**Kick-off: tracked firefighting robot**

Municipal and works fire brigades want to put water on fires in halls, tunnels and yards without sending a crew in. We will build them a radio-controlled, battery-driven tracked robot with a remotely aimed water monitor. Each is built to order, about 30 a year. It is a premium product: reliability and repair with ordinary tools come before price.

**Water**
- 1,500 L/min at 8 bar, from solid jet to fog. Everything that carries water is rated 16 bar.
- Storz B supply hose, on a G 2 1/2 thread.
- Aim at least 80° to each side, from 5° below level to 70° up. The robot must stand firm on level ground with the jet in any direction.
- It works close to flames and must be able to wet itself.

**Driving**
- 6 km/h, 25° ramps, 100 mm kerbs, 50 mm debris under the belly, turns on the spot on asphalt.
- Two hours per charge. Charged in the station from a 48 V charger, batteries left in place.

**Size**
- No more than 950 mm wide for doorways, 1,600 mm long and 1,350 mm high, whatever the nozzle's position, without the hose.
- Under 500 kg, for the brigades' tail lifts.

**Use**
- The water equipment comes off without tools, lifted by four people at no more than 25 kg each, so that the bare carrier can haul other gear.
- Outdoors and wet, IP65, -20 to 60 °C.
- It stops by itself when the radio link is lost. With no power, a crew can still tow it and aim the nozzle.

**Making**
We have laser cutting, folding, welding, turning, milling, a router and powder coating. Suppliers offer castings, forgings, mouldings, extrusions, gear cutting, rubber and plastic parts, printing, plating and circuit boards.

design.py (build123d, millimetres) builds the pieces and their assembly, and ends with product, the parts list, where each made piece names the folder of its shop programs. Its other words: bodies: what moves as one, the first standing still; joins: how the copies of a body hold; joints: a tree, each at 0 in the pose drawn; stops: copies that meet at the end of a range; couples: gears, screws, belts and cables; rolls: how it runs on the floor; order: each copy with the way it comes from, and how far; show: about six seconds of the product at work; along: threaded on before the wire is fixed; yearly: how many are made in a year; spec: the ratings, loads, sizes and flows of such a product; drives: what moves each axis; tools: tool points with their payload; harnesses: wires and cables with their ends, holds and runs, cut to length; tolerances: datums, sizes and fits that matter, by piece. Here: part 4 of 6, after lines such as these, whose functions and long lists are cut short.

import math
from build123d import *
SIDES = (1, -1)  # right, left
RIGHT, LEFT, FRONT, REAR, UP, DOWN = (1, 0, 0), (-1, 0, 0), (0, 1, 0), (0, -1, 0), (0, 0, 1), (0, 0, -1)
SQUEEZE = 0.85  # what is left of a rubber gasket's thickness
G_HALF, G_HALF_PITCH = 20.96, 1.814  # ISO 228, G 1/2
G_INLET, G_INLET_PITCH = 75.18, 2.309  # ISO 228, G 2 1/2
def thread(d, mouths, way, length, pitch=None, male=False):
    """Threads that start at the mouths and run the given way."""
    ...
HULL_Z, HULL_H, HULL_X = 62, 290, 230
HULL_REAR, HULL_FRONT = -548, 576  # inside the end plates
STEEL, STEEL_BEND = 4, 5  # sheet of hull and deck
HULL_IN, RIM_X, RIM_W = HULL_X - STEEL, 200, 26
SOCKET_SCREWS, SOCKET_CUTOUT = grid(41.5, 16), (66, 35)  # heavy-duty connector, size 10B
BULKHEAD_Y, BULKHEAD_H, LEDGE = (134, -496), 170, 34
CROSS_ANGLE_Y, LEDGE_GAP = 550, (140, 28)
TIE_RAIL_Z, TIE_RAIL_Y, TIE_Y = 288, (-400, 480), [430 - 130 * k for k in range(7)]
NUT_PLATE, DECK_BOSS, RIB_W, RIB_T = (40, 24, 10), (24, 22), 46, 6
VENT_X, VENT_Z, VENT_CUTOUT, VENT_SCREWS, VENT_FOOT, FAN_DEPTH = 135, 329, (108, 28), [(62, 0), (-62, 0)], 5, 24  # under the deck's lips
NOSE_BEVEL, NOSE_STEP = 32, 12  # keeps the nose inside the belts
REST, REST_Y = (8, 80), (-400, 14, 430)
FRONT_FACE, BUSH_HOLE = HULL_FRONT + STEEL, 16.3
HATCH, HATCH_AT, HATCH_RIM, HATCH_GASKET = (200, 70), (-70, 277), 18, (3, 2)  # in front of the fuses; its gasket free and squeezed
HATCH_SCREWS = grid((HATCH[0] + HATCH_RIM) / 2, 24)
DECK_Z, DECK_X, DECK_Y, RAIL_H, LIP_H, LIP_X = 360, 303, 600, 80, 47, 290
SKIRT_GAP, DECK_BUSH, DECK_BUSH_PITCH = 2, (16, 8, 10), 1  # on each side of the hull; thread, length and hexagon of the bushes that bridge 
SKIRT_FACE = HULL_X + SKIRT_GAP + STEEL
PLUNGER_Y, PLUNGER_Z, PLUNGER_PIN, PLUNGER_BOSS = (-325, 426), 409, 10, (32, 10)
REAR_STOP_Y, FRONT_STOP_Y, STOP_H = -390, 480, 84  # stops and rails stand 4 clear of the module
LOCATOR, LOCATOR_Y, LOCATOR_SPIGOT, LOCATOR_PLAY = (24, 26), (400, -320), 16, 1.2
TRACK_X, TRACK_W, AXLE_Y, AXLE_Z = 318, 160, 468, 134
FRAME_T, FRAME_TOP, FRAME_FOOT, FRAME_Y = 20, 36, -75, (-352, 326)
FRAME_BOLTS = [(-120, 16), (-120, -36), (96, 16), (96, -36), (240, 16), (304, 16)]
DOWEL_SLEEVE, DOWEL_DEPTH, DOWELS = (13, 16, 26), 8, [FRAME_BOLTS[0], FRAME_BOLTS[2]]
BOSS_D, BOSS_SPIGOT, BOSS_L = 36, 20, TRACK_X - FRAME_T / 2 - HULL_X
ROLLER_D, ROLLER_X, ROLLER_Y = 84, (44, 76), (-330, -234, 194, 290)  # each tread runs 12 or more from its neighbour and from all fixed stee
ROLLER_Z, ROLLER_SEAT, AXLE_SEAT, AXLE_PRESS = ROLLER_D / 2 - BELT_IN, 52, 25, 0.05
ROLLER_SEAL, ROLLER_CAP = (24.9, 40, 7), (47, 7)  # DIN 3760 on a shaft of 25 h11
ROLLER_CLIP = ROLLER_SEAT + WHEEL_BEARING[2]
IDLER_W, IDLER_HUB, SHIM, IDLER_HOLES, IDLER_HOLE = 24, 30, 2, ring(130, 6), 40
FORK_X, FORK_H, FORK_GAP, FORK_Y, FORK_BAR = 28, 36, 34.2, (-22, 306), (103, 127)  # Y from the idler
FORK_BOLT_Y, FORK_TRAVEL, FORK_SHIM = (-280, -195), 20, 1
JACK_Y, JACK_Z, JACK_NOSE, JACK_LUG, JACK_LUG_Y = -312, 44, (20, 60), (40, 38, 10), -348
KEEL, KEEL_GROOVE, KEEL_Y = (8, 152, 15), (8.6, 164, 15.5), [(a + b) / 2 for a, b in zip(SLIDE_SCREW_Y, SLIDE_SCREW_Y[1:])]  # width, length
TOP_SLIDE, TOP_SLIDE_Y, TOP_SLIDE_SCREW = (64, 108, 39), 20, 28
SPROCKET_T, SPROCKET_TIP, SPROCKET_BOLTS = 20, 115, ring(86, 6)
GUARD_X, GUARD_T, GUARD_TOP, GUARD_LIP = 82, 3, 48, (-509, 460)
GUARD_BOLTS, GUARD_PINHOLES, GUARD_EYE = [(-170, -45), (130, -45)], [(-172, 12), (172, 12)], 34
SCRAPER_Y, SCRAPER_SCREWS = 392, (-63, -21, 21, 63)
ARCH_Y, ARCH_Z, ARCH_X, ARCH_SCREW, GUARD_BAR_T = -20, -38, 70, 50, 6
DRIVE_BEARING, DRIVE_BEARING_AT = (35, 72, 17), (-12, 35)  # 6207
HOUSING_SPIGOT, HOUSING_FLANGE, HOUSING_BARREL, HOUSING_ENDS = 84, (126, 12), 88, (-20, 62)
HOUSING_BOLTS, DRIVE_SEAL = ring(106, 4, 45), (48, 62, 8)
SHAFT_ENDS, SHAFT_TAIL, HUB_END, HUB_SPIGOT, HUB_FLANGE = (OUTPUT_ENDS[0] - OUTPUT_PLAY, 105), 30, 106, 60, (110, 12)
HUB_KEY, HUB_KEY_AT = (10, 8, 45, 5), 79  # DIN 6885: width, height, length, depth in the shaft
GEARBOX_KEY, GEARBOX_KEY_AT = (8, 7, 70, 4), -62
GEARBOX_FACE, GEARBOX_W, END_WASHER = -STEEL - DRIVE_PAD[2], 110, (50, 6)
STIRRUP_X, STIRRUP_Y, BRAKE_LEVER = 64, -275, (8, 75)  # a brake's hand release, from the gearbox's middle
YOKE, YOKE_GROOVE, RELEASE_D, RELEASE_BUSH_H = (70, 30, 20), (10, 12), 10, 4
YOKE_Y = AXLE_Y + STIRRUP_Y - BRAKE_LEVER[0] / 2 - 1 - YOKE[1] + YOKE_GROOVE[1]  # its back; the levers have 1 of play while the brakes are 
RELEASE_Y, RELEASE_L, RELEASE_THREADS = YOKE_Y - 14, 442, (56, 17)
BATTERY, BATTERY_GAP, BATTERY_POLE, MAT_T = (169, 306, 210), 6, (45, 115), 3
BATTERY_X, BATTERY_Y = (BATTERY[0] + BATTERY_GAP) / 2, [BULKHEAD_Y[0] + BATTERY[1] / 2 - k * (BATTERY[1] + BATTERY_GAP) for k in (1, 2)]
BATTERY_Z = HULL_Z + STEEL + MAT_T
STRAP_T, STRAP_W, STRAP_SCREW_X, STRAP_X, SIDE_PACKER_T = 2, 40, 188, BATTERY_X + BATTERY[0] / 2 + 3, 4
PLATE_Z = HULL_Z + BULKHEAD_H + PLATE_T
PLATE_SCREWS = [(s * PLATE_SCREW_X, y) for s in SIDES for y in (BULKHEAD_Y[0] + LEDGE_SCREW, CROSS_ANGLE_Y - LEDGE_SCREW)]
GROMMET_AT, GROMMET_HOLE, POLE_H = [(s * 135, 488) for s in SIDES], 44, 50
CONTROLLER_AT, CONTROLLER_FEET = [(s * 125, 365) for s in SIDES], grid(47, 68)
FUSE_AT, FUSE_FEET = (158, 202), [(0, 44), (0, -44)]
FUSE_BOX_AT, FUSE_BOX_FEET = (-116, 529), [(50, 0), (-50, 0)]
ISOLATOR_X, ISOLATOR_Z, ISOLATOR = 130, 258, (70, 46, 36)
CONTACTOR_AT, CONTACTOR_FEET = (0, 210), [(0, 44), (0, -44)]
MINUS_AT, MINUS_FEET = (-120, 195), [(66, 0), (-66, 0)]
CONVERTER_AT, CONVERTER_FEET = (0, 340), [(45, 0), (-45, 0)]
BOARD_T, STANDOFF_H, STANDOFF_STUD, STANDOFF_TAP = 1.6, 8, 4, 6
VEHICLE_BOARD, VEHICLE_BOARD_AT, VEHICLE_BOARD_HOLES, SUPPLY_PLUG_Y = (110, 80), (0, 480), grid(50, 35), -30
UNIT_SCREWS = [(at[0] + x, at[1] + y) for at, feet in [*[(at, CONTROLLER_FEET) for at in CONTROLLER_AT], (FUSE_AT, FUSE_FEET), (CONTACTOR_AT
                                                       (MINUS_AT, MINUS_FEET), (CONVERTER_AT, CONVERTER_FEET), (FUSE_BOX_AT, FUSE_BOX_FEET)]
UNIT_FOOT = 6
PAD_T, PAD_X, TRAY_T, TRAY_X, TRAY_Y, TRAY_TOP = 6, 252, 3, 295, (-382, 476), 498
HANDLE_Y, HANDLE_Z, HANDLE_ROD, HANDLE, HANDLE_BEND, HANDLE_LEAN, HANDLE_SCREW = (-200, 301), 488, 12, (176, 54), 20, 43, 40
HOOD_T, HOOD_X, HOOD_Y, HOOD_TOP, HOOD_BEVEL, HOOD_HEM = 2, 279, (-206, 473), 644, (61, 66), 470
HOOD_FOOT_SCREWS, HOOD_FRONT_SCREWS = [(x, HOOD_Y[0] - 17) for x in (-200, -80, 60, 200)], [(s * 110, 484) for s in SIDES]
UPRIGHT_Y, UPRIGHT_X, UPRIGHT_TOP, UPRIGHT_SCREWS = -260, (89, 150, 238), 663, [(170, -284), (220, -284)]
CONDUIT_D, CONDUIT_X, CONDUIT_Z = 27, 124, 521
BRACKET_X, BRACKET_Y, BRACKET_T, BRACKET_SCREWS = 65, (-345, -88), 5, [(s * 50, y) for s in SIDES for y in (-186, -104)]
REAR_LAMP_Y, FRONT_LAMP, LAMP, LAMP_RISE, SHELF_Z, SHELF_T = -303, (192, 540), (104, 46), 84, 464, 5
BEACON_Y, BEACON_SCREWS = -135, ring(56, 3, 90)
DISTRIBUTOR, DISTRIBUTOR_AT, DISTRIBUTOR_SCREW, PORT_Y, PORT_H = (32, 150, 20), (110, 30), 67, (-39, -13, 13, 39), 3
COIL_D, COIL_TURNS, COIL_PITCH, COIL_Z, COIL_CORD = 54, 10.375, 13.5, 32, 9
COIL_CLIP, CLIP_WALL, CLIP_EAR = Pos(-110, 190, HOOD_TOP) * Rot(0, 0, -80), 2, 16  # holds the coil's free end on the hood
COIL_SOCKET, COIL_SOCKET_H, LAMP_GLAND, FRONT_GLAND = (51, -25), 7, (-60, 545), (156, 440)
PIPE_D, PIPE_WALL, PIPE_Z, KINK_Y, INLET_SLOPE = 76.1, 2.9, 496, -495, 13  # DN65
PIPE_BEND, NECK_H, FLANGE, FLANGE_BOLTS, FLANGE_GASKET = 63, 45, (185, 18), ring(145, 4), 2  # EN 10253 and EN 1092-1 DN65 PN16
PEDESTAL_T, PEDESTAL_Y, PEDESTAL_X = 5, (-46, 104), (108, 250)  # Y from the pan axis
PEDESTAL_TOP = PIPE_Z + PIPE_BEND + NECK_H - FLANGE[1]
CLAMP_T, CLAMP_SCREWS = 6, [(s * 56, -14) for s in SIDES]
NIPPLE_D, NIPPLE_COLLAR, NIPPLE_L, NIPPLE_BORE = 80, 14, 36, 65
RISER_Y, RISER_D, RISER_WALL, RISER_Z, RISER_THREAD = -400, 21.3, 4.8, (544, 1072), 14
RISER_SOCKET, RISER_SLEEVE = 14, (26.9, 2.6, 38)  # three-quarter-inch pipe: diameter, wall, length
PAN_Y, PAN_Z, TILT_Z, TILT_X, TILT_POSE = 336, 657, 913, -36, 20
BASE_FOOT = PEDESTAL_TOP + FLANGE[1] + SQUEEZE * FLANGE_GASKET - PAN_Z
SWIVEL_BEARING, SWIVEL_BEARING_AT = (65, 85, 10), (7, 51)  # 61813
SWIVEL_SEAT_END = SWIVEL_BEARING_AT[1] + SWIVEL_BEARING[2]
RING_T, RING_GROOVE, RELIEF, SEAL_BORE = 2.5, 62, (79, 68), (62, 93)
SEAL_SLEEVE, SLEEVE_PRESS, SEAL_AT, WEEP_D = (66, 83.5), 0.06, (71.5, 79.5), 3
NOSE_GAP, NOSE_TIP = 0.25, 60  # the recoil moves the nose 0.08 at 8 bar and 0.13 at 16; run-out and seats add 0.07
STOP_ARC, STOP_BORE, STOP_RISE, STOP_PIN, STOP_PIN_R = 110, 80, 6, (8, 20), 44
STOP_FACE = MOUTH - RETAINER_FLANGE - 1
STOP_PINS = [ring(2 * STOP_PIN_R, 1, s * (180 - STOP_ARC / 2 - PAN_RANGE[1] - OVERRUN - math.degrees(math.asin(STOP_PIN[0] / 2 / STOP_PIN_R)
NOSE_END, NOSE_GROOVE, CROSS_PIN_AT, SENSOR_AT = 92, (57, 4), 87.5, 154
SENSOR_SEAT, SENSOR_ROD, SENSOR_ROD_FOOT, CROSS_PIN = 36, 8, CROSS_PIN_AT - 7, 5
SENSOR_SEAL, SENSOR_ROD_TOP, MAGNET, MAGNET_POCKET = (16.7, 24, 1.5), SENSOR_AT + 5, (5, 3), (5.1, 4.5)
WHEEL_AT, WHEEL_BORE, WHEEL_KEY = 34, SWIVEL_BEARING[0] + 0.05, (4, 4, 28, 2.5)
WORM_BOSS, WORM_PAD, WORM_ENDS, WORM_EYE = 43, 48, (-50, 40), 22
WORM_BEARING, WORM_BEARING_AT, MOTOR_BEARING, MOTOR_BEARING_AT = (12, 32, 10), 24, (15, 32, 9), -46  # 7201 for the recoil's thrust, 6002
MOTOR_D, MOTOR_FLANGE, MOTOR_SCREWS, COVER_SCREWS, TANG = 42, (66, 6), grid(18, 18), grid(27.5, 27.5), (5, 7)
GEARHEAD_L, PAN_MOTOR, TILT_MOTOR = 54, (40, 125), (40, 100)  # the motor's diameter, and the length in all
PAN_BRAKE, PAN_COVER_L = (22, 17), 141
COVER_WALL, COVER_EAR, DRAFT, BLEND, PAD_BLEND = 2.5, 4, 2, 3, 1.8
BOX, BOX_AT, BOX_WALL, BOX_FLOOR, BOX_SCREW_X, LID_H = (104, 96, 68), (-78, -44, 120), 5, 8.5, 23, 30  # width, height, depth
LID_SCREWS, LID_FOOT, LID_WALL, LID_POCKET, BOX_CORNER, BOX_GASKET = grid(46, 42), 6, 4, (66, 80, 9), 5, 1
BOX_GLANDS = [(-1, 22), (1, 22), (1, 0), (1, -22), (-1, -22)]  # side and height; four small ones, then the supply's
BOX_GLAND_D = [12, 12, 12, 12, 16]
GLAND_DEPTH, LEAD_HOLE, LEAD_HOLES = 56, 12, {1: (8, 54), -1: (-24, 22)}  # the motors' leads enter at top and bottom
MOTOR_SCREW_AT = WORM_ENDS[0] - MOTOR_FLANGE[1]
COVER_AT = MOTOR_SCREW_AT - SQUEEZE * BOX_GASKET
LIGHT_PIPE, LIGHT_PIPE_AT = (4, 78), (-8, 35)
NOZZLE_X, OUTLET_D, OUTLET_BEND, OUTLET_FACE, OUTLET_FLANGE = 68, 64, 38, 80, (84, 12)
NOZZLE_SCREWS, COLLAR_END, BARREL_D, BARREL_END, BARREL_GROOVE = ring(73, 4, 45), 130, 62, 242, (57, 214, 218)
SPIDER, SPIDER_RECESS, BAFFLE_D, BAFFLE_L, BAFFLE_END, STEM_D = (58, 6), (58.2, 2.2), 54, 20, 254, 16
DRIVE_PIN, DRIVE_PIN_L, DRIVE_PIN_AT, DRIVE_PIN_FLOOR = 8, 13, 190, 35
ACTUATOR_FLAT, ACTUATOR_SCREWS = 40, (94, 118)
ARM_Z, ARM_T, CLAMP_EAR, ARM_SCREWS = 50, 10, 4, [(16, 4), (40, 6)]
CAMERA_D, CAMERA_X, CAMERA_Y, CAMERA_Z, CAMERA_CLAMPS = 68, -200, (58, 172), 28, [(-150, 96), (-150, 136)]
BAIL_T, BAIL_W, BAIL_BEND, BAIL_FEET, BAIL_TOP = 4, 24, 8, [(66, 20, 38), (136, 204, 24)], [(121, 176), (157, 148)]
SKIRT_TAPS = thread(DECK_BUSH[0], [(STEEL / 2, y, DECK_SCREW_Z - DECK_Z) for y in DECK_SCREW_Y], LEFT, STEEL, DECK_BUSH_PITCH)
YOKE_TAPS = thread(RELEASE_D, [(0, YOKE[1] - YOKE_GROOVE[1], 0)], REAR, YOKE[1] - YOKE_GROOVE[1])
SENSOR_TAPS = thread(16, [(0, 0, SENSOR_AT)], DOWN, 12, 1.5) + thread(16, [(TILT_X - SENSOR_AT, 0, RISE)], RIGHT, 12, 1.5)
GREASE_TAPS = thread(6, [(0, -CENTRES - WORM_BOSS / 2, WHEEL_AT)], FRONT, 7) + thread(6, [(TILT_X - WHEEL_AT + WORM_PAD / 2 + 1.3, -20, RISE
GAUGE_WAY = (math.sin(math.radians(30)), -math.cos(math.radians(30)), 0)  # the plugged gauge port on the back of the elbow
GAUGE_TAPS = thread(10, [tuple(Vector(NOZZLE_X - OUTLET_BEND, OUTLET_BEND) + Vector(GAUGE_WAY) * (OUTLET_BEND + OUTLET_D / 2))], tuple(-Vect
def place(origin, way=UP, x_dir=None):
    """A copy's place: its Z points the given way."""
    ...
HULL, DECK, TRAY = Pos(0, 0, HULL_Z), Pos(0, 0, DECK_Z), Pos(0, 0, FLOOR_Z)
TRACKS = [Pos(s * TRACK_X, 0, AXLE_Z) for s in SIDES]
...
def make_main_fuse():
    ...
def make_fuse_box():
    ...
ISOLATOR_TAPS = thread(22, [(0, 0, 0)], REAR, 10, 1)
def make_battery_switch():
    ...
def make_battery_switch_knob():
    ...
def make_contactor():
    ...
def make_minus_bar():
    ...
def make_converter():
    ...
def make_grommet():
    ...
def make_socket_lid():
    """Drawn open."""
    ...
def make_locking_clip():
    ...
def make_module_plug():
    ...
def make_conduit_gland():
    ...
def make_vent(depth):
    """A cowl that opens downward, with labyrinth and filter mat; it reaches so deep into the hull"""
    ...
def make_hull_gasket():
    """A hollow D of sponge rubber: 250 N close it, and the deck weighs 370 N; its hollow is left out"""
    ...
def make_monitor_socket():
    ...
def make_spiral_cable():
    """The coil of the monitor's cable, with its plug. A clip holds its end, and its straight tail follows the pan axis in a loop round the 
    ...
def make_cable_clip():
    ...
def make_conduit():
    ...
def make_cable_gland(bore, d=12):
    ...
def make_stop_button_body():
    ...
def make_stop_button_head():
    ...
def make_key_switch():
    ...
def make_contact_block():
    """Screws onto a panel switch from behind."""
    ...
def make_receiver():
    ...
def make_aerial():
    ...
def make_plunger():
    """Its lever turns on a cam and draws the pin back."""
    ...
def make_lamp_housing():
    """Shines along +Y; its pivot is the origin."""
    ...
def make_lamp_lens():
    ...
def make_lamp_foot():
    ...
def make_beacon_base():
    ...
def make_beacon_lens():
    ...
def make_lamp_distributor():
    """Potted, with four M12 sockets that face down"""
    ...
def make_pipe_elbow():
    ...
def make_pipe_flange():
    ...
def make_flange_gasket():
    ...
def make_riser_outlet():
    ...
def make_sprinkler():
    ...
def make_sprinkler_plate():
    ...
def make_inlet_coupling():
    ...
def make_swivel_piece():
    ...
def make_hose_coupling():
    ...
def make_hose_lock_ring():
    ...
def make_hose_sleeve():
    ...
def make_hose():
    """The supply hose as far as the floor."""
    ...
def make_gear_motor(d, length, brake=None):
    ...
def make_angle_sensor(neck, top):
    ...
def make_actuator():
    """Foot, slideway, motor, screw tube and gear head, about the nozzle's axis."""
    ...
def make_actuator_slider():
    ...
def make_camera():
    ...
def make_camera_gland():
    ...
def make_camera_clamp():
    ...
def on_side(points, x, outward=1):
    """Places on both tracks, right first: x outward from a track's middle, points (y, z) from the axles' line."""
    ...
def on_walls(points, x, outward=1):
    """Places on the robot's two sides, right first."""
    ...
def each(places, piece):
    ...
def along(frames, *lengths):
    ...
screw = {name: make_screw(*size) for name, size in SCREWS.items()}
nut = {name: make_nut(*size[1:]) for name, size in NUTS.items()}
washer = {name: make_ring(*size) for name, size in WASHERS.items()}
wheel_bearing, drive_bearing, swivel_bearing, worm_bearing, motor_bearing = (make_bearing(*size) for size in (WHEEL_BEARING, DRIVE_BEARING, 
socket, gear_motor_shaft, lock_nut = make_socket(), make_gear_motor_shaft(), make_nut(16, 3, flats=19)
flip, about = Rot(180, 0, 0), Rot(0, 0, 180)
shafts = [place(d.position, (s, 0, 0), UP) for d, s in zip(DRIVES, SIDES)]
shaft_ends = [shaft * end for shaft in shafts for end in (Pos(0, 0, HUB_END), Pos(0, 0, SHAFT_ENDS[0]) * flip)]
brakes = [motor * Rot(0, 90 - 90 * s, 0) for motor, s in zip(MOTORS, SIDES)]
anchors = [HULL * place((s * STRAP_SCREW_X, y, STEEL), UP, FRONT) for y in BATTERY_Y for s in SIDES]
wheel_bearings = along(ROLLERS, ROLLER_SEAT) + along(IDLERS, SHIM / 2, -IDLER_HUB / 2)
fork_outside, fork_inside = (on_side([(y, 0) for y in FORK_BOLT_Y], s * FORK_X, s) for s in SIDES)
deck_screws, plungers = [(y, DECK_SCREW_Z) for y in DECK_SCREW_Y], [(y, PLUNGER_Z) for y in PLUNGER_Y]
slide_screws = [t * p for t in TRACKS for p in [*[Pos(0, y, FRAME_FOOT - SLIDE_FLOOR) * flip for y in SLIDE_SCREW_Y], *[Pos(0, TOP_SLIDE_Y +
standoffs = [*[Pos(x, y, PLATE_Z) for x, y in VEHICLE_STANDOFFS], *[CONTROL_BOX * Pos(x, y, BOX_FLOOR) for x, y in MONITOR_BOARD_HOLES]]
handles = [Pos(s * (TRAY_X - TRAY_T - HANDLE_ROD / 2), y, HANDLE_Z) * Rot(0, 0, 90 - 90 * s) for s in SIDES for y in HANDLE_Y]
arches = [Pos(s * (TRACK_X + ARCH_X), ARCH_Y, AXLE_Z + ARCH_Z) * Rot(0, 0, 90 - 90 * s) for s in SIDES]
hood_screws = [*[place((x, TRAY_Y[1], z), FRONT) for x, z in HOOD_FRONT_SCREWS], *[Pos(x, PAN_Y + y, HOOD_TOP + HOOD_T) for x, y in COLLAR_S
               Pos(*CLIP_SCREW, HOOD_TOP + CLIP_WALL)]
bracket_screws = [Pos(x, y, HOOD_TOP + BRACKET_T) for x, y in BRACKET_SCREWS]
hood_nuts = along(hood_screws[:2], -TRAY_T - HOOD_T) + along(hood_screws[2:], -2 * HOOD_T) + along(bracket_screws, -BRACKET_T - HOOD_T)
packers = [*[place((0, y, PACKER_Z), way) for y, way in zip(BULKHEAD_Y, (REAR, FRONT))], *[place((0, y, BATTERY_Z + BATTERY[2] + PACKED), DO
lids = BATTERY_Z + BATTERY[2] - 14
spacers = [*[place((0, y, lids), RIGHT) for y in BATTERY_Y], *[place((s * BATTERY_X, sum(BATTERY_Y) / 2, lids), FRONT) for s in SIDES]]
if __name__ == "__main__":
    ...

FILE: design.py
    flanges, covers, lid = along(WORMS, MOTOR_SCREW_AT), along(WORMS, COVER_AT), CONTROL_BOX * Pos(0, 0, BOX[2] + SQUEEZE * BOX_GASKET)
    clamps = [TILT * Pos(CAMERA_X, y, CAMERA_Z) for _, y in CAMERA_CLAMPS]
    assembly = Compound(children=[
        HULL * make_hull_tub(),  # Hull tub-1
        Pos(0, HULL_REAR, HULL_Z) * make_rear_plate(),  # Rear plate-1
        Pos(0, HULL_REAR, HULL_Z) * make_rear_sill(),  # Rear sill-1
        Pos(0, HULL_FRONT, HULL_Z) * make_front_plate(),  # Front plate-1
        Pos(0, HULL_FRONT - NOSE_BEVEL, HULL_Z) * make_front_sill(),  # Front sill-1
        *each([HULL * Pos(s * (RIM_X + REST[0] / 2), y, HULL_H) for s in SIDES for y in REST_Y], make_deck_rest()),  # Deck rest
        *each([HULL * Pos(0, y, BULKHEAD_H) * Rot(0, 0, 180 * k) for k, y in enumerate(BULKHEAD_Y)], make_bulkhead()),  # Bulkhead
        HULL * Pos(0, CROSS_ANGLE_Y, BULKHEAD_H) * about * make_cross_angle(),  # Cross angle-1
        *each([HULL * Pos(0, y, HULL_H) for y in (HULL_FRONT - RIM_W / 2, HULL_REAR + RIM_W / 2)], make_rim_strip()),  # Rim strip
        *each([Pos(s * (HULL_IN - RIM_W / 2), 0, TIE_RAIL_Z) for s in SIDES], make_tie_rail()),  # Tie rail
        *each(along(DRIVES, GEARBOX_FACE), make_drive_pad()),  # Drive pad
        *each(on_side(FRAME_BOLTS, HULL_X - TRACK_X), make_frame_boss()),  # Frame boss
        *each([HULL * Pos(0, FRAME_BOLTS[0][0], 0) * Rot(0, 0, 90 - 90 * s) for s in SIDES], make_hull_rib()),  # Hull rib
        *each(on_walls(deck_screws, HULL_IN - DECK_BOSS[1]), make_deck_boss()),  # Deck boss
        *each(anchors, make_nut_plate()),  # Nut plate
        VENTS[0] * make_vent(STEEL + 2),  # Vent-1
        VENTS[1] * make_vent(FAN_DEPTH),  # Filter fan-1
        *each([v * Pos(x, y, VENT_FOOT) for v in VENTS for x, y in VENT_SCREWS], screw["Vent screw"]),  # Vent screw
        HATCH_FACE * make_hatch_gasket(),  # Hatch gasket-1
        HATCH_FACE * Pos(0, 0, HATCH_GASKET[1]) * make_hatch_cover(),  # Hatch cover-1
        *each([HATCH_FACE * Pos(x, y, HATCH_GASKET[1] + STEEL) for x, y in HATCH_SCREWS], screw["Hatch screw"]),  # Hatch screw
        HULL * Pos(0, 0, HULL_H) * make_hull_gasket(),  # Hull gasket-1
        DECK * make_deck(),  # Deck-1
        *each([DECK * Pos(s * (SKIRT_FACE - STEEL / 2), 0, 0) for s in SIDES], make_deck_skirt()),  # Deck skirt
        *each(on_walls(deck_screws, HULL_X), make_deck_bush()),  # Deck bush
        *each([DECK * Pos(0, y, 0) for y in LOCATOR_Y], make_locating_pin()),  # Locating pin
        DECK * Pos(0, REAR_STOP_Y, 0) * make_rear_stop(),  # Rear stop-1
        DECK * Pos(0, FRONT_STOP_Y, 0) * make_front_stop(),  # Front stop-1
        *each(on_walls(plungers, DECK_X), make_plunger_boss()),  # Plunger boss
        *each(on_walls(plungers, DECK_X + PLUNGER_BOSS[1]), make_plunger()),  # Plunger
        *each(on_walls(plungers, DECK_X + PLUNGER_BOSS[1]), make_nut(16, 8)),  # Plunger nut
        *each(on_walls(deck_screws, HULL_X + DECK_BUSH[1]), washer["Deck washer"]),  # Deck washer
        *each(on_walls(deck_screws, HULL_X + DECK_BUSH[1] + WASHERS["Deck washer"][2]), screw["Deck screw"]),  # Deck screw

        *each(MOTORS, make_gearbox()),  # Track gearbox
        *each(MOTORS, make_track_motor()),  # Track motor
        *each(brakes, make_track_brake()),  # Track brake
        *each([b * place(STIRRUP_TAPS[0]["from"], LEFT) for b in brakes], make_brake_lever()),  # Brake lever
        Pos(0, YOKE_Y, AXLE_Z) * make_release_yoke(),  # Release yoke-1
        RELEASE * Pos(0, 0, RELEASE_Y) * make_release_rod(),  # Release rod-1
        RELEASE * Pos(0, 0, YOKE_Y) * flip * nut["Yoke stop nut"],  # Yoke stop nut-1
        RELEASE * Pos(0, 0, FRONT_FACE) * make_release_bush(),  # Release bush-1
        RELEASE * Pos(0, 0, HULL_FRONT) * flip * lock_nut,  # Bush nut-1
        *each(shafts, make_gearbox_output()),  # Gearbox output
        *each(DRIVES, make_bearing_housing()),  # Bearing housing
        *each([d * Pos(x, y, HOUSING_FLANGE[1]) for d in DRIVES for x, y in HOUSING_BOLTS], screw["Housing screw"]),  # Housing screw
        *each(shafts, make_drive_shaft()),  # Drive shaft
        *each(along(DRIVES, *DRIVE_BEARING_AT), drive_bearing[0]),  # Drive bearing inner
        *each(along(DRIVES, *DRIVE_BEARING_AT), drive_bearing[1]),  # Drive bearing outer
        *each(along(DRIVES, DRIVE_BEARING_AT[0] - 2.7), make_circlip(64, 75, 2.5, 31, 12)),  # Housing circlip
        *each(along(DRIVES, HOUSING_ENDS[1] - DRIVE_SEAL[2] - 1), make_shaft_seal(*DRIVE_SEAL)),  # Shaft seal
        *each([s * Pos(SHAFT_TAIL / 2 - GEARBOX_KEY[3], 0, GEARBOX_KEY_AT) for s in shafts], make_key(*GEARBOX_KEY)),  # Gearbox key
        *each([s * Pos(DRIVE_BEARING[0] / 2 - HUB_KEY[3], 0, HUB_KEY_AT) for s in shafts], make_key(*HUB_KEY)),  # Hub key
        *each(shafts, make_sprocket_hub()),  # Sprocket hub
        *each(along(shafts, BOSS_L), make_sprocket()),  # Sprocket
        *each([s * Pos(x, y, BOSS_L + SPROCKET_T) for s in shafts for x, y in SPROCKET_BOLTS], screw["Sprocket screw"]),  # Sprocket screw
        *each(shaft_ends, make_end_washer()),  # End washer
        *each(along(shaft_ends, END_WASHER[1]), screw["Shaft bolt"]),  # Shaft bolt

        *each(TRACKS, make_track_frame()),  # Track frame
        *each([t * Pos(0, y, FRAME_FOOT) for t in TRACKS for y in KEEL_Y], make_keel()),  # Keel
        *each(on_side(FRAME_BOLTS, FRAME_T / 2), washer["Frame washer"]),  # Frame washer
        *each(on_side(FRAME_BOLTS, FRAME_T / 2 + WASHERS["Frame washer"][2]), screw["Frame bolt"]),  # Frame bolt
        *each(on_side(DOWELS, -FRAME_T / 2 - DOWEL_DEPTH), make_ring(*DOWEL_SLEEVE)),  # Dowel sleeve
        *each(on_side([(y, ROLLER_Z) for y in ROLLER_Y], 0), make_roller_axle()),  # Roller axle
        *each(ROLLERS, make_roller()),  # Roller
        *each([r * flip for r in along(ROLLERS, ROLLER_X[0] + ROLLER_SEAL[2])], make_shaft_seal(*ROLLER_SEAL)),  # Roller seal
        *each(along(ROLLERS, ROLLER_X[1] - ROLLER_CAP[1] - 0.5), make_roller_cap()),  # Roller cap
        *each(wheel_bearings, wheel_bearing[0]),  # Wheel bearing inner
        *each(wheel_bearings, wheel_bearing[1]),  # Wheel bearing outer
        *each(along(ROLLERS, ROLLER_CLIP), make_circlip(42, 49.5, 1.75, 19.5, 9)),  # Roller circlip
        *each(along(ROLLERS, ROLLER_CLIP) + along(IDLERS, FORK_X), make_circlip(19, 23.4, 1.2, 11.4)),  # Axle circlip
        *each(along(TRACKS, FRAME_FOOT), make_lower_slide()),  # Lower slide
        *each([t * Pos(0, TOP_SLIDE_Y, FRAME_TOP) for t in TRACKS], make_upper_slide()),  # Upper slide
        *each(slide_screws, washer["Slide washer"]),  # Slide washer
        *each(along(slide_screws, WASHERS["Slide washer"][2]), screw["Slide screw"]),  # Slide screw
        *each([t * Pos(0, -AXLE_Y, 0) for t in TRACKS], make_idler_fork()),  # Idler fork
        *each([t * Pos(s * (FRAME_T + FORK_SHIM) / 2, 0, 0) for t in TRACKS for s in SIDES], make_fork_shim()),  # Fork shim
        *each([t * Pos(0, JACK_LUG_Y, FORK_H / 2) for t in TRACKS], make_jack_lug()),  # Jack lug
        *each(IDLERS, make_idler()),  # Idler
        *each(IDLERS, make_idler_axle()),  # Idler axle
        *each(along(IDLERS, -SHIM / 2, IDLER_HUB / 2, -IDLER_HUB / 2 - SHIM), washer["Idler shim"]),  # Idler shim
        *each(fork_outside + fork_inside, washer["Fork washer"]),  # Fork washer
        *each(along(fork_outside, WASHERS["Fork washer"][2]), screw["Fork bolt"]),  # Fork bolt
        *each(along(fork_inside, WASHERS["Fork washer"][2]), nut["Fork nut"]),  # Fork nut
        *each([t * place((0, JACK_LUG_Y + 7.5, JACK_Z), REAR, UP) for t in TRACKS], screw["Jack screw"]),  # Jack screw
        *each([t * place((0, JACK_Y, JACK_Z), REAR, UP) for t in TRACKS], nut["Jack nut"]),  # Jack nut
        *each(TRACKS, make_track()),  # Track
        *each(on_side(GUARD_BOLTS, FRAME_T / 2), make_guard_spacer()),  # Guard spacer
        *each(arches, make_guard_bar()),  # Guard bar
        *each(arches, make_arch_plate()),  # Arch plate
        *each(on_side([(ARCH_Y + s * ARCH_SCREW, ARCH_Z) for s in SIDES], ARCH_X + GUARD_T), screw["Arch screw"]),  # Arch screw
        TRACKS[0] * Pos(GUARD_X, 0, 0) * make_right_guard(),  # Right guard-1
        TRACKS[1] * Pos(-GUARD_X, 0, 0) * make_left_guard(),  # Left guard-1
        *each([t * Pos(s * (GUARD_X - GUARD_T), SCRAPER_Y, 0) * Rot(0, 0, 90 - 90 * s) for t, s in zip(TRACKS, SIDES)], make_wear_strip()),  # Wear strip
        *each(on_side([(SCRAPER_Y + y, 0) for y in SCRAPER_SCREWS], GUARD_X), screw["Strip screw"]),  # Strip screw
        *each(on_side(GUARD_BOLTS, GUARD_X), washer["Guard washer"]),  # Guard washer
        *each(on_side(GUARD_BOLTS, GUARD_X + WASHERS["Guard washer"][2]), screw["Guard bolt"]),  # Guard bolt

        *each([HULL * Pos(0, y, STEEL) for y in BATTERY_Y], make_battery_mat()),  # Battery mat
        *each(packers, make_battery_packer()),  # Battery packer
        *each(BATTERIES, make_battery()),  # Battery
        *each([b * Pos(BATTERY_POLE[0], s * BATTERY_POLE[1], PLATE_Z + POLE_H - BATTERY_Z) for b in BATTERIES for s in SIDES], make_terminal_boot()),  # Terminal boot
        *each(spacers, make_battery_spacer()),  # Battery spacer
        *each([HULL * Pos(0, y, STEEL + NUT_PLATE[2]) for y in BATTERY_Y], make_battery_strap()),  # Battery strap
        *each([place((s * STRAP_X, y, lids), (-s, 0, 0), FRONT) for y in BATTERY_Y for s in SIDES], make_side_packer()),  # Side packer
        *each(along(anchors, NUT_PLATE[2] + STRAP_T), screw["Strap screw"]),  # Strap screw
        Pos(0, 0, PLATE_Z) * make_electronics_plate(),  # Electronics plate-1
        *each([Pos(x, y, PLATE_Z) for x, y in PLATE_SCREWS], screw["Plate screw"]),  # Plate screw
        *each([Pos(x, y, PLATE_Z) for x, y in GROMMET_AT], make_grommet()),  # Grommet
        *each([Pos(x, y, PLATE_Z) for x, y in CONTROLLER_AT], make_motor_controller()),  # Motor controller
        Pos(*FUSE_AT, PLATE_Z) * make_main_fuse(),  # Main fuse-1
        Pos(ISOLATOR_X, HULL_FRONT, ISOLATOR_Z) * make_battery_switch(),  # Battery switch-1
        place((ISOLATOR_X, FRONT_FACE, ISOLATOR_Z), FRONT) * make_battery_switch_knob(),  # Battery switch knob-1
        Pos(*FUSE_BOX_AT, PLATE_Z) * make_fuse_box(),  # Fuse box-1
        Pos(*CONTACTOR_AT, PLATE_Z) * make_contactor(),  # Contactor-1
        Pos(*MINUS_AT, PLATE_Z) * make_minus_bar(),  # Minus bar-1
        Pos(*CONVERTER_AT, PLATE_Z) * make_converter(),  # Converter-1
        *each([Pos(x, y, PLATE_Z + UNIT_FOOT) for x, y in UNIT_SCREWS], screw["Unit screw"]),  # Unit screw
        *each(standoffs, make_standoff()),  # Standoff
        Pos(*VEHICLE_BOARD_AT, PLATE_Z + STANDOFF_H) * make_vehicle_board(),  # Vehicle board-1
        *each(along(standoffs, STANDOFF_H + BOARD_T), screw["Board screw"]),  # Board screw
        SOCKETS[0] * socket,  # Module socket-1
        SOCKETS[1] * socket,  # Charge socket-1
        SOCKETS[0] * make_socket_lid(),  # Module socket lid-1
        SOCKETS[1] * make_socket_lid(),  # Charge socket lid-1
        *each(SOCKETS, make_locking_clip()),  # Locking clip
        *each([s * Pos(x, y, 5) for s in SOCKETS for x, y in SOCKET_SCREWS], screw["Socket screw"]),  # Socket screw
        STOP_BUTTON * make_stop_button_body(),  # Emergency stop button-1
        STOP_BUTTON * make_stop_button_head(),  # Emergency stop head-1
        STOP_BUTTON * make_contact_block(),  # Stop contacts-1
        KEY_SWITCH * make_key_switch(),  # Key switch-1
        KEY_SWITCH * make_contact_block(),  # Key contacts-1
        AERIAL * make_receiver(),  # Radio receiver-1
        AERIAL * make_aerial(),  # Antenna-1

        TRAY * make_tray(),  # Tray-1
        *each([DECK * Pos(s * PAD_X, 0, 0) for s in SIDES], make_tray_pad()),  # Tray pad
        TRAY * Pos(0, PAN_Y, 0) * make_pedestal(),  # Pedestal-1
        *each(LAMPS[1:], make_lamp_shelf()),  # Lamp shelf
        *each(handles, make_handle()),  # Handle
        *each(handles, make_handle_plate()),  # Handle plate
        *each(on_walls([(y + s * HANDLE_SCREW, HANDLE_Z) for y in HANDLE_Y for s in SIDES], TRAY_X), screw["Handle screw"]),  # Handle screw
        Pos(0, KINK_Y, PIPE_Z) * make_feed_pipe(),  # Feed pipe-1
        Pos(0, PAN_Y, PIPE_Z) * make_pipe_elbow(),  # Pipe elbow-1
        Pos(0, PAN_Y, PIPE_Z + PIPE_BEND) * make_pipe_flange(),  # Pipe flange-1
        INLET * make_inlet_nipple(),  # Inlet nipple-1
        Pos(0, RISER_Y, PIPE_Z) * make_riser_outlet(),  # Riser outlet-1
        Pos(0, TRAY_Y[0] + TRAY_T, PIPE_Z) * make_pipe_clamp(),  # Pipe clamp-1
        *each([place((x, TRAY_Y[0], PIPE_Z + z), REAR) for x, z in CLAMP_SCREWS], screw["Clamp screw"]),  # Clamp screw
        Pos(0, RISER_Y, RISER_Z[0]) * make_riser(),  # Riser-1
        Pos(0, RISER_Y, RISER_Z[0] + RISER_SOCKET) * make_riser_sleeve(),  # Riser sleeve-1
        Pos(0, RISER_Y, RISER_Z[1] - RISER_THREAD) * make_ring(G_HALF, 28, 30),  # Riser socket-1
        Pos(0, RISER_Y, RISER_Z[1] - RISER_THREAD + 30) * Rot(0, 0, 45) * make_sprinkler(),  # Sprinkler-1
        Pos(0, RISER_Y, RISER_Z[1] - RISER_THREAD + 30) * make_sprinkler_plate(),  # Sprinkler plate-1
        INLET * make_inlet_coupling(),  # Inlet coupling-1
        INLET * make_swivel_piece(),  # Swivel piece-1
        INLET * make_hose_coupling(),  # Hose coupling-1
        INLET * make_hose_lock_ring(),  # Hose lock ring-1
        INLET * make_hose_sleeve(),  # Hose sleeve-1
        Pos() * make_hose(),  # Hose-1
        Pos(0, 0, HOOD_TOP) * make_hood(),  # Hood-1
        Pos(0, HOOD_Y[0], HOOD_TOP) * make_hood_rear_wall(),  # Hood rear wall-1
        Pos(0, HOOD_Y[1], HOOD_TOP) * make_hood_front_wall(),  # Hood front wall-1
        *each(hood_screws, screw["Hood screw"]),  # Hood screw
        *each([p * flip for p in hood_nuts], make_weld_nut()),  # Hood weld nut
        *each([Pos(0, PAN_Y, HOOD_TOP) * Rot(0, 0, 90 - 90 * s) for s in SIDES], make_hood_collar()),  # Hood collar
        TRAY * Pos(0, UPRIGHT_Y, 0) * make_upright(),  # Upright-1
        *each([TRAY * Pos(x, y, HOOD_T) for x, y in HOOD_FOOT_SCREWS], screw["Floor screw"]),  # Floor screw
        *each([TRAY * Pos(x, y, STEEL) for x, y in UPRIGHT_SCREWS], screw["Upright screw"]),  # Upright screw
        *each([TRAY * Pos(x, y, -TRAY_T) * flip for x, y in HOOD_FOOT_SCREWS + UPRIGHT_SCREWS], make_floor_weld_nut()),  # Floor weld nut
        Pos(0, 0, HOOD_TOP) * make_lamp_bracket(),  # Lamp bracket-1
        *each(bracket_screws, screw["Bracket screw"]),  # Bracket screw
        *each(LAMP_HEADS, make_lamp_housing()),  # Work lamp
        *each(LAMP_HEADS, make_lamp_lens()),  # Work lamp lens
        *each(LAMPS, make_lamp_foot()),  # Work lamp foot
        *each([p * flip for p in along(LAMPS, -SHELF_T)], nut["Lamp nut"]),  # Lamp nut
        Pos(0, BEACON_Y, HOOD_TOP + BRACKET_T) * make_beacon_base(),  # Beacon-1
        Pos(0, BEACON_Y, HOOD_TOP + BRACKET_T) * make_beacon_lens(),  # Beacon lens-1
        *each([Pos(x, BEACON_Y + y, HOOD_TOP) * flip for x, y in BEACON_SCREWS], screw["Beacon screw"]),  # Beacon screw
        Pos(*DISTRIBUTOR_AT, HOOD_TOP - HOOD_T) * make_lamp_distributor(),  # Lamp distributor-1
        *each([Pos(DISTRIBUTOR_AT[0], DISTRIBUTOR_AT[1] + s * DISTRIBUTOR_SCREW, HOOD_TOP) for s in SIDES], screw["Terminal screw"]),  # Terminal screw
        *each(GLANDS[:4], make_cable_gland(4.5)),  # Small gland
        GLANDS[4] * make_cable_gland(COIL_CORD, BOX_GLAND_D[4]),  # Supply gland-1
        *each(GLANDS[5:], make_cable_gland(6.6)),  # Cable gland
        *each([g * Pos(0, 0, -t) * flip for g, t in zip(GLANDS[len(BOX_GLANDS):], (HOOD_T, TRAY_T, TRAY_T))], make_nut(12, 4, flats=17)),  # Gland nut
        place((CONDUIT_X, HOOD_Y[0], CONDUIT_Z), REAR) * make_conduit_gland(),  # Conduit gland-1
        place((CONDUIT_X, HOOD_Y[0] + HOOD_T, CONDUIT_Z), FRONT) * make_nut(25, 5, flats=32),  # Conduit nut-1
        Pos() * make_conduit(),  # Conduit-1
        Pos(*COIL_SOCKET, HOOD_TOP) * make_monitor_socket(),  # Monitor socket-1
        Pos(*COIL_SOCKET, HOOD_TOP - HOOD_T) * flip * lock_nut,  # Socket nut-1
        Pos(*COIL_SOCKET, HOOD_TOP) * make_spiral_cable(),  # Spiral cable-1
        COIL_CLIP * make_cable_clip(),  # Cable clip-1
        SOCKETS[0] * make_module_plug(),  # Module plug-1

        Pos(0, PAN_Y, PEDESTAL_TOP + FLANGE[1]) * make_flange_gasket(),  # Flange gasket-1
        PAN * make_monitor_base(),  # Monitor base-1
        *each([PAN * Pos(x, y, BASE_FOOT + FLANGE[1]) for x, y in FLANGE_BOLTS], screw["Flange bolt"]),  # Flange bolt
        *each([Pos(x, PAN_Y + y, PEDESTAL_TOP - PEDESTAL_T * (k < 3)) * flip for k, (x, y) in enumerate(FLANGE_BOLTS)], make_nut(16, 13)),  # Flange weld nut
        PAN * make_monitor_body(),  # Monitor body-1
        TILT * make_outlet_elbow(),  # Outlet elbow-1
        *each(along(SPINDLES, *SWIVEL_BEARING_AT), swivel_bearing[0]),  # Swivel bearing inner

        *each(along(SEATS, *SWIVEL_BEARING_AT), swivel_bearing[1]),  # Swivel bearing outer
        *each(along(SPINDLES, WHEEL_AT), make_worm_wheel()),  # Worm wheel
        *each([s * Pos(SWIVEL_BEARING[0] / 2 - WHEEL_KEY[3], 0, WHEEL_AT) for s in SPINDLES], make_key(*WHEEL_KEY)),  # Wheel key
        *each(along(SPINDLES, SWIVEL_SEAT_END), make_circlip(RING_GROOVE, 74.6, RING_T, 36.4)),  # Spindle circlip
        *each([PAN * at for at in RETAINERS], make_swivel_retainer()),  # Swivel retainer
        *each(along([PAN * at for at in RETAINER_SCREWS], -0.3), screw["Retainer screw"]),  # Retainer screw
        *each([PAN * Pos(x, y, STOP_FACE - STOP_PIN[1]) for x, y in STOP_PINS], make_pin(*STOP_PIN)),  # Stop pin
        *each([PAN * place(t["from"], way) for t, way in zip(GREASE_TAPS, (REAR, RIGHT))], make_grease_nipple()),  # Grease nipple
        TILT * place(GAUGE_TAPS[0]["from"], GAUGE_WAY, UP) * make_gauge_plug(),  # Gauge plug-1
        *each(SEATS, make_seal_sleeve()),  # Seal sleeve
        *each(along(SPINDLES, *SEAL_AT), make_o_ring(NOSE_GROOVE[0], 3)),  # Swivel O ring
        *each(SPINDLES, make_sensor_rod()),  # Sensor rod
        *each([s * place((-NOSE_TIP / 2, 0, CROSS_PIN_AT), RIGHT) for s in SPINDLES], make_pin(CROSS_PIN, NOSE_TIP)),  # Cross pin
        *each(along(SPINDLES, SENSOR_ROD_TOP - MAGNET_POCKET[1]), make_pin(*MAGNET)),  # Sensor magnet
        *each(along(SEATS, SENSOR_AT), make_ring(*SENSOR_SEAL)),  # Bonded washer
        SEATS[0] * Pos(0, 0, SENSOR_AT + SENSOR_SEAL[2]) * make_angle_sensor(7, 35),  # Pan encoder-1
        SEATS[1] * Pos(0, 0, SENSOR_AT + SENSOR_SEAL[2]) * make_angle_sensor(1, 19),  # Tilt encoder-1
        *each(WORM_SHAFTS, make_worm()),  # Worm
        *each(along(WORMS, WORM_BEARING_AT), worm_bearing[0]),  # Worm bearing inner
        *each(along(WORMS, WORM_BEARING_AT), worm_bearing[1]),  # Worm bearing outer
        *each(along(WORMS, MOTOR_BEARING_AT), motor_bearing[0]),  # Motor bearing inner
        *each(along(WORMS, MOTOR_BEARING_AT), motor_bearing[1]),  # Motor bearing outer
        *each(along(WORMS, WORM_BEARING_AT + WORM_BEARING[2]) + along([RELEASE], FRONT_FACE + RELEASE_BUSH_H), make_hand_nut()),  # Hand nut
        WORMS[0] * Pos(0, 0, WORM_ENDS[0]) * make_gear_motor(*PAN_MOTOR, PAN_BRAKE),  # Pan motor-1
        WORM_SHAFTS[0] * Pos(0, 0, WORM_ENDS[0]) * gear_motor_shaft,  # Pan motor shaft-1
        WORMS[1] * Pos(0, 0, WORM_ENDS[0]) * make_gear_motor(*TILT_MOTOR),  # Tilt motor-1
        WORM_SHAFTS[1] * Pos(0, 0, WORM_ENDS[0]) * gear_motor_shaft,  # Tilt motor shaft-1
        *each([c * Pos(x, y) * flip for c in flanges for x, y in MOTOR_SCREWS], screw["Motor screw"]),  # Motor screw
        *each(flanges, make_cover_gasket()),  # Cover gasket
        *each([CONTROL_BOX * place((x, side * BOX[1] / 2, z), (0, side, 0)) for side, (x, z) in LEAD_HOLES.items()], make_duct_seal()),  # Duct seal
        covers[0] * make_pan_cover(),  # Pan cover-1
        covers[1] * make_tilt_cover(),  # Tilt cover-1
        *each([c * Pos(x, y, -COVER_EAR) * flip for c in covers for x, y in COVER_SCREWS], screw["Cover screw"]),  # Cover screw
        CONTROL_BOX * make_control_box(),  # Control box-1
        *each([CONTROL_BOX * Pos(s * BOX_SCREW_X, 0, BOX_FLOOR) for s in SIDES], washer["Sealing washer"]),  # Sealing washer
        *each([CONTROL_BOX * Pos(s * BOX_SCREW_X, 0, BOX_FLOOR + WASHERS["Sealing washer"][2]) for s in SIDES], screw["Box screw"]),  # Box screw
        CONTROL_BOX * Pos(0, 0, BOX_FLOOR + STANDOFF_H) * make_monitor_board(),  # Monitor board-1
        CONTROL_BOX * Pos(0, 0, BOX[2]) * make_box_gasket(),  # Box gasket-1
        lid * make_control_lid(),  # Control lid-1
        lid * Pos(*LIGHT_PIPE_AT, LID_H) * make_light_pipe(),  # Light pipe-1
        *each([lid * Pos(x, y, LID_FOOT) for x, y in LID_SCREWS], screw["Lid screw"]),  # Lid screw
        NOZZLE * make_nozzle_body(),  # Nozzle body-1
        *each([NOZZLE * Pos(x, y, COLLAR_END) for x, y in NOZZLE_SCREWS], screw["Nozzle screw"]),  # Nozzle screw
        NOZZLE * Pos(0, 0, OUTLET_FACE + 1) * make_o_ring(SPIDER[0], 2.5),  # Flange O ring-1
        NOZZLE * Pos(0, 0, sum(BARREL_GROOVE[1:]) / 2) * make_o_ring(BARREL_GROOVE[0], 3),  # Sleeve O ring-1
        NOZZLE * Pos(0, 0, OUTLET_FACE - 2) * make_spider(),  # Spider-1
        NOZZLE * make_baffle_stem(),  # Baffle stem-1
        NOZZLE * make_baffle(),  # Baffle-1
        NOZZLE * Pos(0, 0, OUTLET_FACE - 2) * flip * nut["Baffle nut"],  # Baffle nut-1
        NOZZLE * make_pattern_sleeve(),  # Pattern sleeve-1
        NOZZLE * make_bumper(),  # Bumper-1
        ACTUATOR * make_actuator(),  # Pattern actuator-1
        ACTUATOR * Pos(0, DRIVE_PIN_AT, 0) * make_actuator_slider(),  # Actuator slider-1
        *each([ACTUATOR * place((ACTUATOR_FLAT + 5, y, 0), RIGHT) for y in ACTUATOR_SCREWS], screw["Actuator screw"]),  # Actuator screw
        TILT * Pos(0, 0, ARM_Z) * make_camera_arm(),  # Camera arm-1
        *each([TILT * Pos(x, y, ARM_Z + ARM_T) for x, y in ARM_SCREWS], screw["Arm screw"]),  # Arm screw
        CAMERA * make_camera(),  # Camera-1
        CAMERA * Pos(0, 0, CAMERA_Y[1] - CAMERA_Y[0] - 6) * make_pin(54, 3),  # Camera window-1
        CAMERA * Pos(0, CAMERA_GLAND, 0) * make_camera_gland(),  # Camera gland-1
        *each(clamps, make_camera_clamp()),  # Camera clamp
        *each([c * place((0, -14, 0), FRONT) for c in clamps], make_ring(CAMERA_D, CAMERA_D + 4, 28)),  # Clamp lining
        *each([TILT * Pos(x, y, ARM_Z - CLAMP_EAR) * flip for x, y in CAMERA_CLAMPS], screw["Camera screw"]),  # Camera screw
        TILT * make_bail(),  # Bail-1
        *each([TILT * Pos(x, y, z + BAIL_T) for x, y, z in BAIL_FEET], screw["Bail screw"]),  # Bail screw
    ])


def ones(*pieces, k=1):
    """The k-th copy of each of the pieces."""
    return [f"{piece}-{k}" for piece in pieces]


def some(piece, count, group=0):
    """A piece's copies: the first so many, or a later group of as many."""
    return [f"{piece}-{group * count + k + 1}" for k in range(count)]


def bearing(name, k):
    return ones(f"{name} inner", f"{name} outer", k=k)


def put(copies, way=None, travel=None, **more):
    return {"put": [copies] if isinstance(copies, str) else copies, **({"from": list(way), "travel": travel} if way else {}), **more}


def group(name, *steps):
    return {"group": name, "steps": list(steps)}


def joined(how, to, copies):
    return [[copy, to, how] for copy in copies]


def bought(name, finish, material, grams, **more):
    return {"bought": name, "finish": finish, "material": material, "grams": grams, **more}


def axial(d, start, end, pitch=None, male=False):
    """A thread on a piece's own axis."""
    return thread(d, [(0, 0, start)], UP if end > start else DOWN, abs(end - start), pitch, male)


RED, BLACK, MONITOR_GREY, BRIGHT, ZINC = "#b0140f paint", "#18181a paint", "#2b2d2e paint", "stainless steel", "zinc steel"
BLACK_PLASTIC, GREY_PLASTIC, ORANGE_PLASTIC, PLUG_GREY = "black plastic", "#8b9094 plastic", "#f0560f plastic", "#7e8488 paint"
S235, S355, C45, INOX, HARD_INOX, ALU = "mild steel S235", "structural steel S355", "steel C45", "stainless steel 304", "stainless steel 420", "aluminium 6061-T6"
MADE = [
    (S235, RED, ["Hull tub", "Rear plate", "Rear sill", "Front plate", "Front sill", "Bulkhead", "Cross angle", "Rim strip", "Tie rail", "Drive pad", "Hull rib", "Nut plate", "Deck boss", "Frame boss",
                 "Deck rest", "Deck", "Deck skirt", "Rear stop", "Front stop", "Plunger boss", "Upright", "Hatch cover", "Locating pin"]),
    (S355, RED, ["Right guard", "Left guard"]),
    (S235, BLACK, ["Arch plate", "Tray", "Pedestal", "Lamp shelf", "Handle", "Handle plate", "Lamp bracket", "Pipe clamp"]),
    (S235, ZINC, ["End washer", "Guard spacer", "Guard bar", "Wear strip", "Battery strap"]),
    (S355, BLACK, ["Track frame", "Keel", "Idler fork", "Jack lug", "Idler", "Bearing housing"]),
    (C45, ZINC, ["Roller axle", "Idler axle", "Sprocket hub"]),
    (C45, BLACK, ["Sprocket"]),
    ("alloy steel 42CrMo4", "blackened steel", ["Drive shaft", "Worm"]),
    ("HDPE", "#12906a plastic", ["Lower slide", "Upper slide"]),
    ("foam", "black rubber", ["Battery packer", "Side packer", "Duct seal", "Hatch gasket"]),
    ("rubber EPDM", "black rubber", ["Battery mat", "Battery spacer", "Tray pad", "Box gasket", "Cover gasket"]),
    ("aluminium 5052-H32", "aluminium", ["Electronics plate"]),
    ("FR4", "green plastic", ["Vehicle board", "Monitor board"]),
    (INOX, BRIGHT, ["Hood", "Hood rear wall", "Hood front wall", "Hood collar", "Riser", "Spider", "Baffle stem", "Baffle", "Sensor rod", "Bail", "Fork shim",
                    "Deck bush", "Seal sleeve", "Release rod", "Riser sleeve"]),
    (ALU, "aluminium", ["Camera arm", "Release yoke"]),
    (INOX, MONITOR_GREY, ["Swivel retainer"]),
    (INOX, BLACK, ["Feed pipe", "Inlet nipple"]),
    (ALU, MONITOR_GREY, ["Control box", "Control lid"]),
    (ALU, "black anodised", ["Nozzle body", "Pattern sleeve", "Roller"]),
    ("aluminium A356", MONITOR_GREY, ["Monitor base", "Monitor body", "Outlet elbow"]),
    ("phosphor bronze", "bronze", ["Worm wheel"]),
    ("PA12", "#2b2d2e plastic", ["Pan cover", "Tilt cover"]),
    ("HDPE", "#d8a416 plastic", ["Bumper"]),
]
THREADS = {"Monitor body": SENSOR_TAPS, "Baffle": axial(10, BAFFLE_END - BAFFLE_L, BAFFLE_END), "Baffle stem": axial(10, BAFFLE_END, BAFFLE_END - BAFFLE_L + 3, male=True),
           "Plunger boss": axial(16, PLUNGER_BOSS[1], 0, 1.5), "Inlet nipple": axial(G_INLET, NIPPLE_L, NIPPLE_COLLAR + 5, G_INLET_PITCH, True),
           "Deck skirt": SKIRT_TAPS, "Deck bush": axial(DECK_BUSH[0], 0, DECK_BUSH[1], DECK_BUSH_PITCH, True), "Release yoke": YOKE_TAPS,
           "Release rod": axial(RELEASE_D, 0, RELEASE_THREADS[0], male=True) + axial(RELEASE_D, RELEASE_L, RELEASE_L - RELEASE_THREADS[1], male=True),
           "Riser": axial(G_HALF, RISER_Z[1] - RISER_Z[0], RISER_Z[1] - RISER_Z[0] - RISER_THREAD, G_HALF_PITCH, True)}

# 4.24 N m x 31.5 x 0.95 = 127 N m a side, at 6 km/h: a pivot on asphalt takes 122 and a ramp of 25 degrees 112; one of 30 takes 131, and a kerb of 120 about 240, of the 300 at peak
TRACK_DRIVE = "brushless gear motor 48 V 2000 W, 4500 rpm, bevel-helical gearbox 31.5:1, with Hall sensors, encoder, and spring brake 8 N m with hand release and release switch"
# Pan: 0.0302 N m/A x 43 x 0.72 x 40 x 0.42 = 15.7 N m/A: 94 N m at the motor's rated 6 A, 149 at the board's limit of 9.5 A. Recoil and friction ask 74 at 8 bar, 92 at 10 and 146 at 16
SWIVEL_MOTORS = {"Pan": ("planetary gear motor 42 mm, 24 V 150 W, 160 rpm, 43:1, with spring brake 0.1 N m", 990), "Tilt": ("planetary gear motor 42 mm, 24 V 40 W, 67 rpm", 620)}
SWIVEL_SENSOR = "absolute magnetic angle encoder 3.3 V, IP67, 25 bar, M16 x 1.5, with guide bush"
PATTERN_DRIVE = "linear actuator 24 V 15 W, 400 N, 25 mm stroke, with end switches"
WORK_LAMP = "LED work lamp 24 V 27 W, IP67"
BEACON = "LED beacon 24 V 10 W, amber, IP66"
VIDEO = "colour camera 24 V 4 W with radio link, IP68"
MODULE_SOCKET, CHARGE_SOCKET = (f"heavy-duty socket 10B with lid, {poles}" for poles in ("10 poles 16 A", "4 finger-safe poles 35 A"))
STOP, KEY = "emergency stop button 22 mm, two break contacts, 60 V 4 A", "key switch 22 mm, two make contacts, 60 V 4 A"
SPRINKLER, HOSE, CAMERA_CLAMP = "spray head G 1/2 with tap", "fire hose 52 mm with Storz B coupling", "rubber-lined pipe clip 68 mm"
BOUGHT = {
    **{name: {"bought": f"{standard} M{d}x{length}", "finish": ZINC if d > 8 or name == "Sprocket screw" else BRIGHT} for name, (standard, d, length) in SCREWS.items()},
    **{name: {"bought": f"{standard} M{d}", **({"finish": BRIGHT, "material": INOX} if d <= 10 else {})} for name, (standard, d, *_) in NUTS.items()},
    **{f"Motor bearing {side}": {"bought": "BEARING 6002"} for side in ("inner", "outer")},
    **{f"Wheel bearing {side}": bought("stainless ball bearing 6204-2RS", BRIGHT, HARD_INOX, grams) for side, grams in (("inner", 36), ("outer", 70))},
    **{f"Drive bearing {side}": bought("ball bearing 6207-2RS", "steel", "bearing steel 100Cr6", grams) for side, grams in (("inner", 100), ("outer", 190))},
    **{f"Worm bearing {side}": bought("stainless angular contact ball bearing 7201 B-2RS", BRIGHT, HARD_INOX, grams) for side, grams in (("inner", 12), ("outer", 25))},
    **{f"Swivel bearing {side}": bought("stainless ball bearing 61813-2RS", BRIGHT, HARD_INOX, grams) for side, grams in (("inner", 60), ("outer", 70))},
    **{f"{name} washer": {"bought": "ISO7089 M12"} for name in ("Guard", "Fork", "Frame")}, "Slide washer": {"bought": "ISO7089 M6"}, "Plunger nut": {"bought": "ISO4035 M16x1.5"},
    "Cross pin": {"bought": "ISO2338 5x60", "material": INOX}, "Stop pin": {"bought": "ISO2338 8x20", "material": INOX},
    "Sensor magnet": bought("disc magnet 5 x 3, N42SH, nickel-plated, diametrically magnetised", "chrome", "magnet NdFeB", 0.44),
    "Swivel O ring": {"bought": "ORING 57x3"}, "Sleeve O ring": {"bought": "ORING 57x3"}, "Flange O ring": {"bought": "ORING 58x2.5"},
    "Deck washer": bought("large washer ISO 7093 M8", BRIGHT, INOX, 6),
    "Idler shim": bought("shim ring DIN 988 20 x 28 x 2", "steel", "spring steel", 5),
    "Hood weld nut": bought("flanged weld nut DIN 977 M6, stainless", BRIGHT, INOX, 6, threads=axial(6, 0, 6)),
    "Floor weld nut": bought("hexagon weld nut DIN 929 M5", BLACK, S235, 1.7, threads=axial(5, 0, 4)),
    "Flange weld nut": bought("hexagon weld nut DIN 929 M16, stainless", BRIGHT, INOX, 29, threads=axial(16, 0, 13)),
    "Sealing washer": bought("sealing ring DIN 7603 A 5 x 9, aluminium", "aluminium", "aluminium 5052-H32", 0.1),
    "Vent": bought("hooded labyrinth vent with filter mat and gasket, IP65, 25 cm2", BLACK_PLASTIC, "PA6", 45),
    "Filter fan": bought("hooded filter fan 48 V 2 W, for 36 to 60 V, 6 m3/h, brushless, with gasket, IP65, 25 cm2", BLACK_PLASTIC, "PA6", 95),
    "Hull gasket": bought("self-adhesive hollow D seal 9 x 6, EPDM sponge, 80 N/m", "black rubber", "foam", 60),
    "Dowel sleeve": bought("light spring pin ISO 13337 16 x 26", "steel", "spring steel", 14),
    "Roller seal": bought("radial shaft seal 25 x 40 x 7 with dust lip", "black rubber", "rubber NBR", 9),
    "Roller cap": bought("bore sealing cap 47 x 7", "black rubber", "rubber NBR", 14),
    "Monitor socket": bought("M12 power panel socket, 4 poles 12 A, IP67, with potted leads", "chrome", "brass C360", 20, threads=axial(16, -10, 0, 1.5, True) + axial(12, COIL_SOCKET_H, COIL_SOCKET_H - 10, 1)),
    **dict.fromkeys(("Socket nut", "Bush nut"), bought("gland lock nut M16 x 1.5", "chrome", "brass C360", 3, threads=axial(16, 0, 3, 1.5))),
    "Release bush": bought("sealed panel bush M16 x 1.5 for a 10 mm shaft, IP67", "chrome", "brass C360", 28, threads=axial(16, -16, 0, 1.5, True)),
    "Brake lever": bought("hand release rod M8 x 75 for a spring brake", ZINC, S235, 35, threads=axial(BRAKE_LEVER[0], -10, 0, male=True)),
    "Plunger": bought("cam-action index plunger 10 mm, M16 x 1.5", BRIGHT, INOX, 110, threads=axial(16, -14, 20, 1.5, True)),
    "Track gearbox": bought(TRACK_DRIVE, "grey paint", "cast iron", 7500, threads=GEARBOX_TAPS),
    "Track motor": bought(TRACK_DRIVE, BLACK, "aluminium A380", 7200),
    "Track brake": bought(TRACK_DRIVE, ZINC, C45, 2300, threads=STIRRUP_TAPS),
    "Gearbox output": bought(TRACK_DRIVE, "steel", C45, 700),
    "Housing circlip": bought("circlip DIN 472 72 x 2.5", "blackened steel", "spring steel", 17, flexible=True),
    "Roller circlip": bought("circlip DIN 472 47 x 1.75", BRIGHT, "stainless spring steel 301", 7, flexible=True),
    "Axle circlip": bought("circlip DIN 471 20 x 1.2", BRIGHT, "stainless spring steel 301", 1.4, flexible=True),
    "Shaft seal": bought("radial shaft seal 48 x 62 x 8 with dust lip", "black rubber", "rubber NBR", 18),
    "Gearbox key": bought("parallel key DIN 6885 A 8 x 7 x 70", "steel", C45, 30),
    "Hub key": bought("parallel key DIN 6885 A 10 x 8 x 45", "steel", C45, 27),
    "Wheel key": bought("parallel key DIN 6885 A 4 x 4 x 28", "steel", C45, 3.4),
    "Track": bought("rubber track belt 160 x 78 x 33 with steel cores", "black rubber", "rubber NR", 15000),
    "Battery": bought("AGM battery 12 V 90 Ah", "dark grey plastic", "ABS", 27000),
    "Grommet": bought("rubber grommet 38 x 44 x 4", "black rubber", "rubber EPDM", 6),
    "Motor controller": bought("brushless motor controller 48 V 120 A with CAN, Hall and encoder inputs; its key input precharges the link and feeds logic and brake", "aluminium", "aluminium A380", 1000),
    "Terminal boot": bought("insulating boot for a battery terminal and 50 mm2 lug", "black rubber", "rubber EPDM", 8),
    "Main fuse": bought("bolt-down fuse 58 V 125 A in its holder", BLACK_PLASTIC, "PA6-GF30", 130),
    "Battery switch": bought("battery master switch 60 V 250 A, for a 22 mm knob", BLACK_PLASTIC, "PA6-GF30", 260, threads=ISOLATOR_TAPS),
    "Battery switch knob": bought("lockable knob 22 mm for a battery master switch, IP67", "#c81410 plastic", "PA6", 30, threads=axial(22, -13, 0, 1, True)),
    "Fuse box": bought("fuse box 58 V with blade fuses of 15 A, 5 A and 25 A", BLACK_PLASTIC, "PA6-GF30", 150),
    "Contactor": bought("main contactor 48 V 150 A, coil 24 V 8 W", BLACK_PLASTIC, "PA6-GF30", 430),
    "Minus bar": bought("bus bar 150 A with five studs", BLACK_PLASTIC, "PA6-GF30", 230),
    "Converter": bought("DC-DC converter 48 V to 24 V 400 W with enable input", "aluminium", "aluminium A380", 380),
    "Standoff": bought("hexagon standoff M3 x 8, male and female", "brass", "brass C360", 1.7, threads=axial(3, -STANDOFF_STUD, 0, male=True) + axial(3, STANDOFF_H, STANDOFF_H - STANDOFF_TAP)),
    "Module socket": bought(MODULE_SOCKET, PLUG_GREY, "aluminium A380", 150),
    "Module socket lid": bought(MODULE_SOCKET, PLUG_GREY, "aluminium A380", 50),
    "Charge socket": bought(CHARGE_SOCKET, "#3a3d40 paint", "aluminium A380", 150),
    "Charge socket lid": bought(CHARGE_SOCKET, PLUG_GREY, "aluminium A380", 50),
    "Locking clip": bought("locking clip for heavy-duty connector 10B", BLACK_PLASTIC, "PA6-GF30", 20),
    "Module plug": bought("heavy-duty plug 10B with conduit fitting, 10 poles 16 A", PLUG_GREY, "aluminium A380", 260),
    "Emergency stop button": bought(STOP, BLACK_PLASTIC, "PA6", 20, threads=axial(22, -13, 0, 1, True)),
    "Emergency stop head": bought(STOP, "#c81410 plastic", "PA6", 15),
    "Key switch": bought(KEY, "chrome", "zinc", 60, threads=axial(22, -13, 0, 1, True)),
    "Stop contacts": bought("switch contact block with ring nut, two break contacts", BLACK_PLASTIC, "PA6", 22, threads=axial(22, -STEEL, -14, 1)),
    "Key contacts": bought("switch contact block with ring nut, two make contacts", BLACK_PLASTIC, "PA6", 22, threads=axial(22, -STEEL, -14, 1)),
    "Radio receiver": bought("radio remote receiver 24 V 2 W with CAN and two monitored stop relays 60 V 4 A, PL d", BLACK_PLASTIC, "ABS", 160, threads=axial(12, 10, -STEEL, 1, True)),
    "Antenna": bought("stub antenna 433 MHz, M12 x 1", "black rubber", "TPU", 18, threads=axial(12, 0, 12, 1)),
    "Pipe elbow": bought("welding elbow EN 10253 DN65, 90 degrees", BLACK, INOX, 520),
    "Pipe flange": bought("welding neck flange EN 1092-1 DN65 PN16", BLACK, INOX, 3200),
    "Flange gasket": bought("flat gasket EN 1514-1 DN65", "black rubber", "rubber EPDM", 20),
    "Riser outlet": bought("socket welding outlet DN15 for DN65", BLACK, INOX, 85),
    "Riser socket": bought("pipe socket G 1/2", BRIGHT, INOX, 64, threads=axial(G_HALF, 0, 30, G_HALF_PITCH)),
    "Sprinkler": bought(SPRINKLER, ORANGE_PLASTIC, "PA6-GF30", 32, threads=axial(G_HALF, -12, 0, G_HALF_PITCH, True)),
